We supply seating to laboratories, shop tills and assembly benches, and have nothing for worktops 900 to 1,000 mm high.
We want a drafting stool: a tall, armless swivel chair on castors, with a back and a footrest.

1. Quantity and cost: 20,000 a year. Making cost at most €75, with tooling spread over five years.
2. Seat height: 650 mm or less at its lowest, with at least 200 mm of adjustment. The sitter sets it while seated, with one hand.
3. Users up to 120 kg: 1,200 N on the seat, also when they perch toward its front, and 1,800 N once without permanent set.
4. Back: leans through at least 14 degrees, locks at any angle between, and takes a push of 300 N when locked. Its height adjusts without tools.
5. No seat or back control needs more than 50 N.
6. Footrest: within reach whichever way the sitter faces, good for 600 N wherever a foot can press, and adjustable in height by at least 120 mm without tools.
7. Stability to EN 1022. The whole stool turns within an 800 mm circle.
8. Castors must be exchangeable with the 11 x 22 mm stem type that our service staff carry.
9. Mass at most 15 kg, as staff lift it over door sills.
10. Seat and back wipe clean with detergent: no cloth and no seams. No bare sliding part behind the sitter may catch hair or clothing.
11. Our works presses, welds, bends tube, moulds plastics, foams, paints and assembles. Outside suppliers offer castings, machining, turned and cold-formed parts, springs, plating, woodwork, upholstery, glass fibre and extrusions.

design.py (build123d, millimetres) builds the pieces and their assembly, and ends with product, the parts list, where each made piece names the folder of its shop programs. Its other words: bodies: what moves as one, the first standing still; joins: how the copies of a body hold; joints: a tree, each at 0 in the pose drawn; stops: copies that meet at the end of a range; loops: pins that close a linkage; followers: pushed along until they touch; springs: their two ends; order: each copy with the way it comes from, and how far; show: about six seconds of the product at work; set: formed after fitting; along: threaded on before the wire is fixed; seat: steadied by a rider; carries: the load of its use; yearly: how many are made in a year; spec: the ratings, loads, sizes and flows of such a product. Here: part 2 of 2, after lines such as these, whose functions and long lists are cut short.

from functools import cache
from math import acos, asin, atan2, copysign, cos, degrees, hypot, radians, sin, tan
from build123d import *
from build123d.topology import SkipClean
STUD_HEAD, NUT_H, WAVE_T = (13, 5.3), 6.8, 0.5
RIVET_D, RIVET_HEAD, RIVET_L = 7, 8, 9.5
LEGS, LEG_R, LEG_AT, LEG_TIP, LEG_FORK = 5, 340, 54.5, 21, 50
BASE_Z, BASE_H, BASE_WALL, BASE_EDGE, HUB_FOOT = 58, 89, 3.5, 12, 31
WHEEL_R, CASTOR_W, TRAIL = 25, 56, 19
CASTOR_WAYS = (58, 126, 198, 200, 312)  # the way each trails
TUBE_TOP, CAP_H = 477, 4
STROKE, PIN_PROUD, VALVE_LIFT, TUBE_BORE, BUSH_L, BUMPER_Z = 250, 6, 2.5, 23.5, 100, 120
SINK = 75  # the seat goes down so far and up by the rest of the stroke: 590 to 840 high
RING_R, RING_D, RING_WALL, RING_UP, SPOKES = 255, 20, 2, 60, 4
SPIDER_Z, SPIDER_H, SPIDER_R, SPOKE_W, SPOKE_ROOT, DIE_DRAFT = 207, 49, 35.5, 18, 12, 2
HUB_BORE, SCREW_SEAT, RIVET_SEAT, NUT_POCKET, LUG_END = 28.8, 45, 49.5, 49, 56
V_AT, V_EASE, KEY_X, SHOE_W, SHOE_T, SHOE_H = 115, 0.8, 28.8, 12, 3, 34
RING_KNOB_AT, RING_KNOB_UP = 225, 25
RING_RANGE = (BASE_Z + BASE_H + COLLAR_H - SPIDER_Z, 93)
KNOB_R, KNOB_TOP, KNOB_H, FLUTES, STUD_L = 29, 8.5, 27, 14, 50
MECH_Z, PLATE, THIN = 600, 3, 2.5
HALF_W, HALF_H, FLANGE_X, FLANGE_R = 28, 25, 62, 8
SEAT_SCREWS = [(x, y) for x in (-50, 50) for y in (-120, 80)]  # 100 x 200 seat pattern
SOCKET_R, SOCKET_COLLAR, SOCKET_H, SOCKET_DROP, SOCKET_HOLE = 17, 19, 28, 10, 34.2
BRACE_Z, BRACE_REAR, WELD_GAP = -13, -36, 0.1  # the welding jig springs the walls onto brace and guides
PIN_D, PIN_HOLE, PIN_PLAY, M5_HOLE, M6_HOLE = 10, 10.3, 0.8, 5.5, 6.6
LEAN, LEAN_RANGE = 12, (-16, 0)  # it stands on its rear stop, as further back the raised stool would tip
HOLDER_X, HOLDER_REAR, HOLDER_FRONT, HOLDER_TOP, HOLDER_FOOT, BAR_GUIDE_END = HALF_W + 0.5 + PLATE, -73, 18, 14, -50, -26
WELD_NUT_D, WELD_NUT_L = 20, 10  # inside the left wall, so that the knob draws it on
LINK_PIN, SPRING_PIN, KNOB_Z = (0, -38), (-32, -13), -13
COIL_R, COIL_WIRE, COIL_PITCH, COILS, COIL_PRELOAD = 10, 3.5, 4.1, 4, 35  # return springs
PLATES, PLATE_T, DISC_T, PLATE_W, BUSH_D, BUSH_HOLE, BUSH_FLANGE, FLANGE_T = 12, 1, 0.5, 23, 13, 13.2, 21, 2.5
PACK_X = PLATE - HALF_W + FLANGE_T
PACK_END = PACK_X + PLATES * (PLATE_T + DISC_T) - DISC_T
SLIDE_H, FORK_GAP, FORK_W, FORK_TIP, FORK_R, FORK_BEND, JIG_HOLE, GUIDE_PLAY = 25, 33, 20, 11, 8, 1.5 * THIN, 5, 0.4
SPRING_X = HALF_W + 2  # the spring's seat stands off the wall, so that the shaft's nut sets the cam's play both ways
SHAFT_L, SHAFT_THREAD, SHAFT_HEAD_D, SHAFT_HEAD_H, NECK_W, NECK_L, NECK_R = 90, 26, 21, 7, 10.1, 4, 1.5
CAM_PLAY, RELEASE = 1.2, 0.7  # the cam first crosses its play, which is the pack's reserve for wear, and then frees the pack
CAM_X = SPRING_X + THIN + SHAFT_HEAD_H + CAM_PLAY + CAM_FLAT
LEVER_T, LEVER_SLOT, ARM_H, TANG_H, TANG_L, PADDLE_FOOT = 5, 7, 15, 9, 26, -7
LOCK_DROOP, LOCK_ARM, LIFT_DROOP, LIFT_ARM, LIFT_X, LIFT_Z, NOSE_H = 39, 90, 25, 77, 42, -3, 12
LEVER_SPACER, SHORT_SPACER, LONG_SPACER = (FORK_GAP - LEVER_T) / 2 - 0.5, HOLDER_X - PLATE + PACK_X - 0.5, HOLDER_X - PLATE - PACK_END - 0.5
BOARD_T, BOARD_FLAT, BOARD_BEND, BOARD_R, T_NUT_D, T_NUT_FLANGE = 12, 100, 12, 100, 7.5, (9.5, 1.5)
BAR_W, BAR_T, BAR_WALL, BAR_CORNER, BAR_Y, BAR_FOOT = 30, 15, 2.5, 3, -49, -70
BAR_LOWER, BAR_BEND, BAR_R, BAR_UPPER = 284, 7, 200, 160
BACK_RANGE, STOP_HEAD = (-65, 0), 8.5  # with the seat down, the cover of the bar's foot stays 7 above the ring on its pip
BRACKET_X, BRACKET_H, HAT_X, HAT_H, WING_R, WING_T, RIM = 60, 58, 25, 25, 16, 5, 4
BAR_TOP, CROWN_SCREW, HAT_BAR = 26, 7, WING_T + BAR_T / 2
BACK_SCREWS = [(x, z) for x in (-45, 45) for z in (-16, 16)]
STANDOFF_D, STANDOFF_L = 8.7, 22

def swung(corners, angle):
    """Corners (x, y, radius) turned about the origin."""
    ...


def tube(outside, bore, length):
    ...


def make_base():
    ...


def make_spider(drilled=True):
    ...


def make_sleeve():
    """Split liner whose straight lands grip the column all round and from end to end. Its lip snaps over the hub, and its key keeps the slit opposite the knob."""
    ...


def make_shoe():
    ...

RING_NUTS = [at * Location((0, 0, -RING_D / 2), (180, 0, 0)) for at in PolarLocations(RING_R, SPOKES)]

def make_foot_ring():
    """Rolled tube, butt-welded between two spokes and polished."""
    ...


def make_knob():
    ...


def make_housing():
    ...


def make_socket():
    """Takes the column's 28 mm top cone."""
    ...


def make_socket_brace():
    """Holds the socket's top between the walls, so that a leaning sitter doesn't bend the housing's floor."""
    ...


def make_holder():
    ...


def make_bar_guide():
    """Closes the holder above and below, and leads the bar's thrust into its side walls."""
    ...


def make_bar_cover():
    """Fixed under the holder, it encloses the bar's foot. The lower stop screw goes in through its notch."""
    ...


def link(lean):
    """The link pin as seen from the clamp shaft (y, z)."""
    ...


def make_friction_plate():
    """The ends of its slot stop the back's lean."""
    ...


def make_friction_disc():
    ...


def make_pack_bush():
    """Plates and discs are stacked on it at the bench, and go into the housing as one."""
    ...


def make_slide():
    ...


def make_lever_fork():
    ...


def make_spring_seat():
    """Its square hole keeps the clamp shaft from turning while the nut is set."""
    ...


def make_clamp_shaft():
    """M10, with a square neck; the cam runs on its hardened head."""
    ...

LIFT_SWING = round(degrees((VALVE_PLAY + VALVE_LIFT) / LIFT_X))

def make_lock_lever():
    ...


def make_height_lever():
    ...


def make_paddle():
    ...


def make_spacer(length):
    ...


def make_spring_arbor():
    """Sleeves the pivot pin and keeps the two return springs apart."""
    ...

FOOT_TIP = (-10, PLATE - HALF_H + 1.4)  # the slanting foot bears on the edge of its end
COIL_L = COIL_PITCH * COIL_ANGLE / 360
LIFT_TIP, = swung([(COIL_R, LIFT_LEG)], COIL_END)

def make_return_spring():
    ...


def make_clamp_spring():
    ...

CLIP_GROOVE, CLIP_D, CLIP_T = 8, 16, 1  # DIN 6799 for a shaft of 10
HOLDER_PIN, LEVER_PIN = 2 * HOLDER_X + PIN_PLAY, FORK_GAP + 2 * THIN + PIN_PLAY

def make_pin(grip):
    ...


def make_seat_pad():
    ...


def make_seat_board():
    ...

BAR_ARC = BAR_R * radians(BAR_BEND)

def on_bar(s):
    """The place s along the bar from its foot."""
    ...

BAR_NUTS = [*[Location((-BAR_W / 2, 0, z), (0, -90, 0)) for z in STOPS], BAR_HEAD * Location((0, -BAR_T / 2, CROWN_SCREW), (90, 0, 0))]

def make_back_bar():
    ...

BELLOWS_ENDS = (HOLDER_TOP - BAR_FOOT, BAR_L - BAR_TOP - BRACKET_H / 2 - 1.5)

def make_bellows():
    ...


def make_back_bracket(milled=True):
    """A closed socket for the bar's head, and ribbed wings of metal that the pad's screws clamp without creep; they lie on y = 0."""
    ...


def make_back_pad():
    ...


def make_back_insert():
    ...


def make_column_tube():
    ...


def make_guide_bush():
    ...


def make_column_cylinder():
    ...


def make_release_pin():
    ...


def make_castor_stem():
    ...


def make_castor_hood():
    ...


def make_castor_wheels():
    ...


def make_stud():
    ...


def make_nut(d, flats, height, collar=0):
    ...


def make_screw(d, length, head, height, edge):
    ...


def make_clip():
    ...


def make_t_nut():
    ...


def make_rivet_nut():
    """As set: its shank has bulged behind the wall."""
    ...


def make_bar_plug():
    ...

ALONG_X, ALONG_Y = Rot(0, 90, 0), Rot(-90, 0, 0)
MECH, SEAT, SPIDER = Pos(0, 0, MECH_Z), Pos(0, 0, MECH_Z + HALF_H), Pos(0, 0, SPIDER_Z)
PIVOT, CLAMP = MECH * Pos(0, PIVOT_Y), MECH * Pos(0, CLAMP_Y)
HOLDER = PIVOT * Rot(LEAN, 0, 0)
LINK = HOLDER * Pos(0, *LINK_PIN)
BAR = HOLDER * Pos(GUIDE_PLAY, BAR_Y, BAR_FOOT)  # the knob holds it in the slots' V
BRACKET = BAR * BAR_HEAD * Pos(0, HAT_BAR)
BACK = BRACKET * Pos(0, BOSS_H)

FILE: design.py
LOCK, LIFT = CLAMP * Pos(CAM_X, 0) * Rot(0, LOCK_DROOP, 0), MECH * Pos(LIFT_X, 0, LIFT_Z) * Rot(0, LIFT_DROOP, 0)
RING_CLAMP = SPIDER * Rot(0, 0, RING_KNOB_AT) * Pos(0, 0, RING_KNOB_UP) * ALONG_X

KNOBS = [RING_CLAMP * Pos(0, 0, KEY_X + SHOE_T + STUD_L), HOLDER * Pos(GUIDE_PLAY - BAR_W / 2 - STUD_L, BAR_Y, KNOB_Z) * Rot(0, -90, 0)]
CASTORS = [Pos(*swung([(LEG_R, 0)], LEG_AT + k * 360 / LEGS)[0]) * Rot(0, 0, way) for k, way in enumerate(CASTOR_WAYS)]
AXLES = [at * Pos(TRAIL, 0, WHEEL_R) * ALONG_Y for at in CASTORS]
HOLDER_PINS = [HOLDER * Pos(HOLDER_X, *at) * ALONG_X for at in ((0, 0), LINK_PIN, SPRING_PIN)]
LEVER_PINS = [Pos(at.position) * Pos(0, -FORK_GAP / 2 - THIN) * Rot(90, 0, 180) for at in (LOCK, LIFT)]
RETURNS = [PIVOT * Plane.YZ.offset(x).location for x in (-COIL_WIRE - COIL_L, COIL_WIRE)]
RIVET_NUTS = [SPIDER * Pos(0, 0, RING_UP) * at for at in RING_NUTS] + [BAR * at for at in BAR_NUTS]
PACK = [PACK_X + k * (PLATE_T + DISC_T) for k in range(PLATES)]


def across(at, x):
    """On a cross pin, x from the middle."""
    return at * Plane.YZ.offset(x).location


if __name__ == "__main__":
    stem, hood, wheels, knob, stud, paddle = make_castor_stem(), make_castor_hood(), make_castor_wheels(), make_knob(), make_stud(), make_paddle()
    plate, disc, spring = make_friction_plate(), make_friction_disc(), make_return_spring()
    assembly = Compound(children=[
        Location((0, 0, BASE_Z), LEG_AT) * make_base(),  # Base-1
        *[at * Pos(0, 0, BASE_Z) * stem for at in CASTORS],  # Castor stem
        *[at * hood for at in CASTORS],  # Castor hood
        *[at * wheels for at in AXLES],  # Castor wheels
        Location() * make_column_tube(),  # Column tube-1
        Pos(0, 0, TUBE_TOP) * make_guide_bush(),  # Guide bush-1
        Location() * make_column_cylinder(),  # Column cylinder-1
        MECH * make_release_pin(),  # Release pin-1
        SPIDER * make_spider(),  # Spider-1
        SPIDER * Rot(0, 0, RING_KNOB_AT + 90) * make_sleeve(),  # Sleeve-1
        SPIDER * Rot(0, 0, RING_KNOB_AT) * Pos(KEY_X + SHOE_T / 2, 0) * make_shoe(),  # Shoe-1
        SPIDER * Pos(0, 0, RING_UP) * make_foot_ring(),  # Foot ring-1
        *[at * make_rivet_nut() for at in RIVET_NUTS],  # Rivet nut
        *[SPIDER * at * Location((0, 0, SCREW_SEAT), (180, 0, 0)) * make_screw(5, 16, 9.5, 3.7, 2) for at in PolarLocations(RING_R, SPOKES)],  # Ring screw
        RING_CLAMP * Pos(0, 0, NUT_POCKET - (RING_KNOB_UP + 7) * tan(radians(DIE_DRAFT)) - NUT_H) * make_nut(8, 13, NUT_H),  # Ring nut-1
        *[at * knob for at in KNOBS],  # Knob
        *[at * stud for at in KNOBS],  # Knob stud
        MECH * make_housing(),  # Housing-1
        MECH * Pos(0, 0, -HALF_H - SOCKET_DROP) * make_socket(),  # Socket-1
        MECH * Pos(0, 0, BRACE_Z) * make_socket_brace(),  # Socket brace-1
        MECH * Plane((LIFT_X, 0, HALF_H - PLATE), (0, -1, 0), (1, 0, 0)).location * make_lever_fork(),  # Lever fork-1
        HOLDER * make_holder(),  # Holder-1
        *[HOLDER * Pos(0, BAR_Y, z) * make_bar_guide() for z in (HOLDER_TOP - PLATE, HOLDER_FOOT)],  # Bar guide
        HOLDER * Pos(0, BAR_Y, HOLDER_FOOT) * make_bar_cover(),  # Bar cover-1
        HOLDER * Pos(PLATE - HOLDER_X, BAR_Y, KNOB_Z) * ALONG_X * tube(WELD_NUT_D, 8, WELD_NUT_L),  # Weld nut-1
        *[at * make_pin(HOLDER_PIN) for at in HOLDER_PINS],  # Holder pin
        *[at * make_pin(LEVER_PIN) for at in LEVER_PINS],  # Lever pin
        *[at * Pos(0, 0, -HOLDER_PIN - CLIP_T) * Rot(0, 0, -90) * make_clip() for at in HOLDER_PINS],  # Clip
        *[at * Pos(0, 0, -LEVER_PIN - CLIP_T) * make_clip() for at in LEVER_PINS],  # Clip
        across(PIVOT, 0) * make_spring_arbor(),  # Spring arbor-1
        *[at * spring for at in RETURNS],  # Return spring
        *[across(Pos(LINK.position), x) * Rot(0, 0, degrees(atan2(-link(0)[1], -link(0)[0]))) * plate for x in PACK],  # Friction plate
        *[across(CLAMP, x + PLATE_T) * disc for x in PACK[:-1]],  # Friction disc
        across(LINK, PACK_X - SHORT_SPACER - 0.25) * make_spacer(SHORT_SPACER),  # Short spacer-1
        across(LINK, PACK_END + 0.25) * make_spacer(LONG_SPACER),  # Long spacer-1
        across(CLAMP, PACK_X - FLANGE_T) * make_pack_bush(),  # Pack bush-1
        CLAMP * Location((PACK_END, 0, 0), -90) * make_slide(),  # Slide-1
        across(CLAMP, PACK_END + THIN) * make_clamp_spring(),  # Clamp spring-1
        across(CLAMP, SPRING_X) * make_spring_seat(),  # Spring seat-1
        across(CLAMP, SPRING_X + THIN) * make_clamp_shaft(),  # Clamp shaft-1
        CLAMP * Pos(-HALF_W - LEVER_SPACER, 0) * Rot(0, -90, 0) * make_nut(10, 16, 8.4, 3),  # Clamp nut-1
        LOCK * make_lock_lever(),  # Lock lever-1
        LIFT * make_height_lever(),  # Height lever-1
        *[at * paddle for at in (LOCK * Pos(LOCK_ARM, 0), LIFT * Pos(LIFT_ARM, 0))],  # Paddle
        *[at * Rot(side, 0, 0) * Pos(0, 0, LEVER_T / 2 + 0.25) * make_spacer(LEVER_SPACER) for at in (LOCK, LIFT) for side in (90, -90)],  # Lever spacer
        across(CLAMP, -HALF_W - LEVER_SPACER) * make_spacer(LEVER_SPACER),  # Lever spacer-5
        SEAT * make_seat_pad(),  # Seat pad-1
        SEAT * make_seat_board(),  # Seat board-1
        *[SEAT * Pos(x, y, BOARD_T) * make_t_nut() for x, y in SEAT_SCREWS],  # T-nut
        *[SEAT * Pos(x, y, -PLATE - WAVE_T) * tube(12, 6.4, WAVE_T) for x, y in SEAT_SCREWS],  # Lock washer
        *[SEAT * Location((x, y, -PLATE - WAVE_T), (180, 0, 0)) * make_screw(6, 16, 10, 6, 0.5) for x, y in SEAT_SCREWS],  # Seat screw
        BAR * make_back_bar(),  # Back bar-1
        BAR * Rot(180, 0, 0) * make_bar_plug(),  # Bar plug-1
        *[BAR * at * make_screw(5, 10, STOP_HEAD, 5, 0.5) for at in BAR_NUTS[:2]],  # Stop screw
        BAR * make_bellows(),  # Bellows-1
        BRACKET * make_back_bracket(),  # Back bracket-1
        BRACKET * Location((0, -HAT_H, CROWN_SCREW), (90, 0, 0)) * make_screw(5, 16, 9.5, 3.7, 2),  # Bracket screw-1
        BACK * make_back_pad(),  # Back pad-1
        BACK * make_back_insert(),  # Back insert-1

        *[BRACKET * Location((x, STANDOFF_L, z), (90, 0, 0)) * tube(STANDOFF_D, 6, STANDOFF_L) for x, z in BACK_SCREWS],  # Standoff
        *[BRACKET * Location((x, -WING_T, z), (90, 0, 0)) * tube(12, 6.4, WAVE_T) for x, z in BACK_SCREWS],  # Lock washer
        *[BRACKET * Location((x, -WING_T - WAVE_T, z), (90, 0, 0)) * make_screw(6, 12, 10.5, 3.3, 2.6) for x, z in BACK_SCREWS],  # Back screw
    ])


def copies(name, count, after=0):
    return [f"{name}-{after + k + 1}" for k in range(count)]


def made(name, material, finish, **more):
    return {name: {"folder": name.lower().replace(" ", "_"), "material": material, "finish": finish, **more}}


def joint(name, kind, on, moves, at, **more):
    """A joint on the z axis of a place."""
    return {"name": name, "type": kind, "on": on, "moves": moves, "at": at.position, "axis": at.z_axis.direction, **more}


def put(names, way=None, travel=60, **more):
    way = way.z_axis.direction if isinstance(way, Location) else way
    return {"put": [names] if isinstance(names, str) else names, **({"from": way, "travel": travel} if way is not None else {}), **more}


def thread(male, d, pitch, start, end):
    return [{"male": male, "d": d, "pitch": pitch, "from": [0, 0, start], "to": [0, 0, end]}]


RIGHT, LEFT, FRONT, REAR, ABOVE, BELOW = (1, 0, 0), (-1, 0, 0), (0, 1, 0), (0, -1, 0), (0, 0, 1), (0, 0, -1)
PLASTIC, FOAM, PAINT, ZINC = "#262a31 plastic", "#22252b plastic", "#1c1d21 paint", "zinc steel"
BLACK = "blackened steel"  # black phosphate on the made pieces
S355 = "structural steel S355"  # the pressings take its cold-forming grade S355MC
S235, CASE, BOLT = "mild steel S235", "case-hardening steel 16MnCr5", "bolt steel 23MnB4"
CASTOR = "twin-wheel swivel castor 50 mm, grip-ring stem 11 x 22, 75 kg"
COLUMN = "gas lift column 50/28 (self-locking gas actuator), stroke 250, 350 N, with foot ring stop"
RING_RIVETS, BAR_RIVETS = copies("Rivet nut", SPOKES), copies("Rivet nut", len(BAR_NUTS), SPOKES)
LEAVES = [f"Friction {leaf}-{k}" for k in range(1, PLATES + 1) for leaf in ("plate", "disc")][:-1]

product = {
    "name": "Drafting stool",
    "yearly": 20000,
    "pieces": {
        **made("Base", "PA6-GF30", PLASTIC),
        **made("Spider", "aluminium A380", PAINT),
        **made("Sleeve", "PA6-GF30", PLASTIC),
        **made("Shoe", S235, ZINC),
        **made("Foot ring", S235, "chrome"),
        **made("Knob", "PA6-GF30", PLASTIC),
        **made("Housing", S355, PAINT),
        **made("Socket", S355, PAINT),
        **made("Socket brace", S355, PAINT),
        **made("Lever fork", S235, PAINT),
        **made("Holder", S355, PAINT),
        **made("Bar guide", S355, PAINT),
        **made("Bar cover", S235, PAINT),
        **made("Holder pin", BOLT, BLACK),
        **made("Lever pin", BOLT, BLACK),
        **made("Spring arbor", "PA6", PLASTIC),
        **made("Return spring", "spring steel", BLACK),
        **made("Friction plate", S355, ZINC),
        **made("Friction disc", S355, ZINC),
        **made("Pack bush", "cold-heading steel C10C", ZINC),
        **made("Short spacer", S235, ZINC),
        **made("Long spacer", S235, ZINC),
        **made("Lever spacer", S235, BLACK),
        **made("Slide", "steel C45", BLACK),
        **made("Clamp spring", "spring steel", BLACK),  # chrome-silicon wire, ends ground
        **made("Spring seat", S355, BLACK),

        **made("Clamp shaft", CASE, BLACK, threads=thread(True, PIN_D, 1.5, SHAFT_THREAD - SHAFT_L, -SHAFT_L)),
        **made("Lock lever", CASE, BLACK),
        **made("Height lever", S355, BLACK),
        **made("Paddle", "PA6-GF30", PLASTIC),
        **made("Seat pad", "foam", FOAM),  # both pads are integral-skin polyurethane, which needs no cover
        **made("Seat board", "plywood", "plywood"),
        **made("Back bar", S355, PAINT),
        **made("Bellows", "LDPE", PLASTIC, flexible=True),
        **made("Back bracket", "aluminium A380", PAINT),
        **made("Back pad", "foam", FOAM),
        **made("Back insert", S355, BLACK),
        "Castor stem": {"bought": CASTOR, "material": "steel", "finish": BLACK},
        "Castor hood": {"bought": CASTOR, "material": "PA6", "finish": PLASTIC},
        "Castor wheels": {"bought": CASTOR, "material": "PA6", "finish": PLASTIC, "grams": 55},
        "Column tube": {"bought": COLUMN, "material": "steel", "finish": "chrome", "grams": 950},
        "Guide bush": {"bought": COLUMN, "material": "acetal (POM)", "finish": PLASTIC, "grams": 80},
        "Column cylinder": {"bought": COLUMN, "material": "steel", "finish": BLACK, "grams": 750},
        "Release pin": {"bought": COLUMN, "material": "acetal (POM)", "finish": "white plastic"},
        "Rivet nut": {"bought": "knurled blind rivet nut M5 x 12, small head", "material": "steel", "finish": ZINC, "set": True, "threads": thread(False, 5, 0.8, -RIVET_L, -4)},
        "Ring screw": {"bought": "ISO7045 M5x16"},  # all M5 screws come with a locking patch
        "Ring nut": {"bought": "ISO4032 M8"},
        "Knob stud": {"bought": "ISO4017 M8x50", "finish": BLACK},
        "Weld nut": {"bought": "round weld nut M8, 20 x 10", "material": S235, "finish": PAINT, "threads": thread(False, 8, 1.25, 0, WELD_NUT_L)},
        "Clip": {"bought": "DIN6799 8", "finish": BLACK},
        "Clamp nut": {"bought": "ISO7040 M10"},
        "T-nut": {"bought": "pronged T-nut M6x9", "material": "steel", "finish": ZINC, "threads": thread(False, 6, 1, -9, 1.5)},
        "Lock washer": {"bought": "DIN137 M6", "finish": BLACK},
        "Seat screw": {"bought": "ISO4762 M6x16"},
        "Bar plug": {"bought": "ribbed tube plug 30 x 15", "material": "LDPE", "finish": PLASTIC},
        "Stop screw": {"bought": "ISO4762 M5x10", "finish": BLACK},
        "Bracket screw": {"bought": "ISO7045 M5x16", "finish": ZINC},
        "Standoff": {"bought": "STANDOFF M6x22"},
        "Back screw": {"bought": "ISO7380 M6x12", "finish": BLACK},  # with a locking patch, drawn to 4 Nm on the bare metal of the wings
    },
    "bodies": {  # pins, spacers, discs and springs float between their neighbours, and are listed with one of them
        "base": ["Base-1", "Column tube-1", "Guide bush-1", *copies("Castor stem", LEGS)],
        **{f"castor {k}": [f"Castor hood-{k}"] for k in range(1, LEGS + 1)},
        **{f"wheels {k}": [f"Castor wheels-{k}"] for k in range(1, LEGS + 1)},
        "ring": ["Spider-1", "Sleeve-1", "Shoe-1", "Foot ring-1", "Ring nut-1", *copies("Ring screw", SPOKES), *RING_RIVETS],
        "ring knob": ["Knob-1", "Knob stud-1"],
        "seat": ["Column cylinder-1", "Housing-1", "Socket-1", "Socket brace-1", "Lever fork-1", "Seat pad-1", "Seat board-1", *copies("T-nut", 4), *copies("Lock washer", 4),
                 *copies("Seat screw", 4), "Clamp shaft-1", "Clamp nut-1", "Clamp spring-1", "Spring seat-1", "Pack bush-1",
                 *copies("Friction disc", PLATES - 1), "Lever pin-2", "Clip-5", *copies("Lever spacer", 3, 2)],
        "valve": ["Release pin-1"],
        "height lever": ["Height lever-1", "Paddle-2"],
        "slide": ["Slide-1", "Lever pin-1", "Clip-4", *copies("Lever spacer", 2)],
        "lock lever": ["Lock lever-1", "Paddle-1"],
        "holder": ["Holder-1", *copies("Bar guide", 2), "Bar cover-1", "Weld nut-1", *copies("Holder pin", 3), *copies("Clip", 3), "Spring arbor-1", *copies("Return spring", 2), "Short spacer-1",
                   "Long spacer-1", "Bellows-1"],
        "plates": copies("Friction plate", PLATES),
        "back knob": ["Knob-2", "Knob stud-2"],
        "back": ["Back bar-1", *BAR_RIVETS, "Bar plug-1", *copies("Stop screw", 2), "Back bracket-1", "Bracket screw-1",
                 "Back pad-1", "Back insert-1", *copies("Standoff", 4), *copies("Lock washer", 4, 4), *copies("Back screw", 4)],
    },
    "joins": [
        *[[stem, "Base-1", "press"] for stem in copies("Castor stem", LEGS)],  # a sprung grip ring holds each stem
        ["Column tube-1", "Base-1", "press"], ["Column cylinder-1", "Socket-1", "press"],  # self-holding cones, which sink in until they are tight
        ["Sleeve-1", "Spider-1", "snap"],
        *[[nut, "Foot ring-1", "crimp"] for nut in RING_RIVETS], *[[nut, "Back bar-1", "crimp"] for nut in BAR_RIVETS],
        ["Knob-1", "Knob stud-1", "overmould"], ["Knob-2", "Knob stud-2", "overmould"],
        ["Socket-1", "Housing-1", "weld"], ["Socket brace-1", "Socket-1", "weld"],  # MIG fillets round the socket
        ["Socket brace-1", "Housing-1", "weld"], ["Bar guide-1", "Holder-1", "weld"], ["Bar guide-2", "Holder-1", "weld"],  # MIG seams along the walls
        ["Bar cover-1", "Bar guide-2", "weld"],  # short MIG seams round its top
        ["Lever fork-1", "Housing-1", "weld"], ["Weld nut-1", "Holder-1", "weld"],  # MIG along the fork's bends and round the nut
        ["Paddle-1", "Lock lever-1", "overmould"], ["Paddle-2", "Height lever-1", "overmould"],
        *[["Seat pad-1", insert, "overmould"] for insert in ("Seat board-1", *copies("T-nut", 4))],
        *[["Back pad-1", insert, "overmould"] for insert in ("Back insert-1", *copies("Standoff", 4))],
        *[[nut, "Seat board-1", "press"] for nut in copies("T-nut", 4)],  # four prongs bite into the board
        *[[nut, "Back insert-1", "press"] for nut in copies("Standoff", 4)],  # their hexagon heads clinch into the sheet
        ["Bar plug-1", "Back bar-1", "press"],  # its ribs grip like barbs
    ],
    "joints": [
        *[joint(f"swivel {k}", "hinge", "base", f"castor {k}", at) for k, at in enumerate(CASTORS, 1)],
        *[joint(f"wheel {k}", "hinge", f"castor {k}", f"wheels {k}", at) for k, at in enumerate(AXLES, 1)],
        joint("lift", "turn-slide", "base", "seat", MECH, range=[-SINK, STROKE - SINK], holds_by=["Column cylinder-1", "Column tube-1"]),  # the gas behind the shut valve holds it
        joint("ring", "turn-slide", "base", "ring", SPIDER, range=RING_RANGE, after={"ring knob": 360}, holds_by=["Sleeve-1", "Column tube-1"]),
        joint("ring knob", "screw", "ring", "ring knob", KNOBS[0], pitch=1.25, range=[0, 14 * 360], comes_out=True),
        joint("height lever", "hinge", "seat", "height lever", LIFT * Rot(90, 0, 0), range=[0, LIFT_SWING], holds_by="hand"),
        joint("valve", "slide", "seat", "valve", MECH, range=[-VALVE_LIFT, 0]),
        joint("release", "slide", "seat", "slide", CLAMP * ALONG_X, range=[0, RELEASE]),
        joint("lock lever", "hinge", "slide", "lock lever", LOCK * Rot(90, 0, 0), range=[0, LOCK_DROOP], holds_by=["Lock lever-1", "Clamp shaft-1"]),
        # the clamp spring presses the slide on the whole pack, and every face of it holds
        joint("lean", "hinge", "seat", "holder", PIVOT * ALONG_X, range=LEAN_RANGE, after={"lock lever": LOCK_DROOP}, holds_by=["Slide-1", f"Friction plate-{PLATES}"]),
        joint("link", "hinge", "holder", "plates", LINK * ALONG_X),
        joint("back knob", "screw", "holder", "back knob", KNOBS[1], pitch=1.25, range=[0, 12 * 360], comes_out=True),
        joint("back height", "slide", "holder", "back", BAR, range=BACK_RANGE, after={"back knob": 360}, holds_by=["Knob stud-2", "Back bar-1"]),
    ],
    "loops": [{"between": ["plates", "seat"], "type": "slot", "at": CLAMP.position, "axis": RIGHT, "along": (CLAMP.position - LINK.position).normalized()}],
    "followers": [{"joint": "valve", "between": ["Release pin-1", "Height lever-1"], "toward": 1},
                  {"joint": "release", "between": ["Lock lever-1", "Clamp shaft-1"], "toward": -1}],
    "stops": [*[{"joint": "lean", "at": end, "between": ["Friction plate-1", "Pack bush-1"]} for end in LEAN_RANGE],
              {"joint": "back height", "at": BACK_RANGE[0], "between": ["Stop screw-2", "Bar guide-1"]},
              {"joint": "back height", "at": BACK_RANGE[1], "between": ["Stop screw-1", "Bar guide-2"]},
              {"joint": "ring.slide", "at": RING_RANGE[0], "between": ["Sleeve-1", "Base-1"]},
              {"joint": "ring.slide", "at": RING_RANGE[1], "between": ["Sleeve-1", "Column tube-1"]},
              {"joint": "lock lever", "at": 0, "between": ["Lock lever-1", "Housing-1"]},
              {"joint": "height lever", "at": 0, "between": ["Height lever-1", "Housing-1"]}],
    "springs": [{"copy": "Clamp spring-1", "from": ["slide", across(CLAMP, PACK_END + THIN).position], "to": ["seat", across(CLAMP, SPRING_X).position]},
                *[{"copy": f"Return spring-{k}", "from": ["seat", (at * Pos(*FOOT_TIP)).position], "to": ["holder", (at * Pos(*LIFT_TIP, COIL_L)).position]}
                  for k, at in enumerate(RETURNS, 1)],
                {"copy": "Bellows-1", "from": ["holder", (BAR * on_bar(BELLOWS_ENDS[0])).position], "to": ["back", (BAR * on_bar(BELLOWS_ENDS[1])).position]}],
    "order": [  # knobs, paddles and pads are moulded round their inserts, not put on from a side
        put("Base-1"),
        *[step for k in range(1, LEGS + 1) for step in (
            {"group": f"castor {k}", "steps": [put([f"Castor stem-{k}", f"Castor hood-{k}", f"Castor wheels-{k}"])]}, put(f"@castor {k}", BELOW))],
        {"group": "foot ring", "steps": [
            put("Foot ring-1"), put(RING_RIVETS, BELOW, 20), put("Spider-1", BELOW), put(copies("Ring screw", SPOKES), BELOW), put(["Ring nut-1", "Shoe-1"], BELOW), put("Sleeve-1", BELOW),
            {"group": "ring knob", "steps": [put("Knob stud-1"), put("Knob-1", KNOBS[0])]}, put("@ring knob", KNOBS[0])]},
        {"group": "column", "steps": [put(["Column tube-1", "Guide bush-1", "Column cylinder-1", "Release pin-1"]), put("@foot ring", BELOW, 200)]},
        put("@column", ABOVE, 100),
        {"group": "seat", "steps": [
            put("Housing-1"), put("Socket-1", BELOW), put("Socket brace-1", ABOVE), put("Lever fork-1", BELOW),
            {"group": "pack", "steps": [put("Pack bush-1"), *[put(leaf, RIGHT, 30) for leaf in LEAVES]]}, put("@pack", (LINK.position - CLAMP.position).normalized(), 110),
            put("Slide-1", RIGHT, 90), put("Clamp spring-1", RIGHT, 90), put("Spring seat-1", RIGHT), put("Clamp shaft-1", RIGHT, 120),
            {"group": "springs", "steps": [put("Spring arbor-1"), put("Return spring-1", LEFT), put("Return spring-2", RIGHT)]}, put("@springs", ABOVE),
            {"group": "holder", "steps": [put("Holder-1"), put("Weld nut-1", HOLDER), put(copies("Bar guide", 2), HOLDER * ALONG_Y, 100),
                                          put("Bar cover-1", HOLDER * Rot(180, 0, 0))]},
            put("@holder", HOLDER * Rot(90, 0, 0), 80),
            put(["Short spacer-1", "Long spacer-1"], BELOW), put(copies("Holder pin", 3), RIGHT, 80), put(copies("Clip", 3), HOLDER * ALONG_Y, 14),
            put("Lever spacer-5", LEFT), put("Clamp nut-1", LEFT),  # the pack is clamped only once its eyes are on the link pin
            {"group": "lock lever", "steps": [put("Lock lever-1"), put("Paddle-1", LOCK * ALONG_X)]},
            {"group": "height lever", "steps": [put("Height lever-1"), put("Paddle-2", LIFT * ALONG_X)]},
            put("@lock lever", RIGHT, grease="lithium EP2 on cam, eye and the shaft's head; none on the pack"),
            put("@height lever", RIGHT, 80), put(copies("Lever spacer", 4), RIGHT),
            put(copies("Lever pin", 2), REAR, 50), put(["Clip-4", "Clip-5"], RIGHT, 30),
            {"group": "seat pad", "steps": [put("Seat board-1"), put(copies("T-nut", 4), ABOVE), put("Seat pad-1", ABOVE)]},
            put("@seat pad", ABOVE), put(copies("Lock washer", 4), BELOW, 20), put(copies("Seat screw", 4), BELOW, 30)]},
        put("@seat", ABOVE),
        {"group": "bar", "steps": [put("Back bar-1"), put(BAR_RIVETS[:2], LEFT, 20), put(BAR_RIVETS[2], RIVET_NUTS[-1], 20), put("Stop screw-2", LEFT, 20), put("Bar plug-1", BAR * Rot(180, 0, 0)),
                                   # the bellows bends as it is pushed down the bar
                                   put("Bellows-1", BRACKET, 220, turn={"at": (BAR * on_bar(BAR_LOWER + BAR_ARC / 2) * Pos(0, 1750)).position, "axis": LEFT, "angle": BAR_BEND})]},
        put("@bar", BAR, 120), put("Stop screw-1", LEFT, 30),
        put("Back bracket-1", BRACKET), put("Bracket screw-1", BRACKET * Rot(90, 0, 0)),
        {"group": "back pad", "steps": [put("Back insert-1"), put(copies("Standoff", 4), BACK * ALONG_Y), put("Back pad-1", BACK * ALONG_Y, 100)]},
        put("@back pad", BACK * ALONG_Y), put(copies("Lock washer", 4, 4), BACK * Rot(90, 0, 0)), put(copies("Back screw", 4), BACK * Rot(90, 0, 0)),
        {"group": "back knob", "steps": [put("Knob stud-2"), put("Knob-2", LEFT)]}, put("@back knob", LEFT),
    ],
    "show": [
        {"move": {"height lever": LIFT_SWING}, "seconds": 0.3}, {"move": {"lift.slide": 170}, "seconds": 1.1}, {"move": {"height lever": 0}, "seconds": 0.2},
        {"move": {"lock lever": LOCK_DROOP, "back knob": 360, "ring knob": 360}, "seconds": 0.6},
        {"move": {"lean": -12, "back height": -60, "ring.slide": 90}, "seconds": 1.3},
        {"move": {"lock lever": 0, "back knob": 0, "ring knob": 0}, "seconds": 0.6}, {"move": {"lift.turn": 360}, "seconds": 2.2},
    ],
    "carries": [{"on": ["Seat pad-1"], "newtons": 1200}],
    "spec": {"grams": 13700, "size": [750, 710, 1105],
             "loads": [{"on": "Back pad-1", "newtons": 300, "way": REAR},
                       {"on": "Foot ring-1", "newtons": 600, "way": BELOW, "at": (0, RING_R, SPIDER_Z + RING_UP + RING_D / 2)}],
             "work": [{"drive": "height lever", "by": "hand", "out": "valve", "travel": 2, "newtons": 120}]},
}
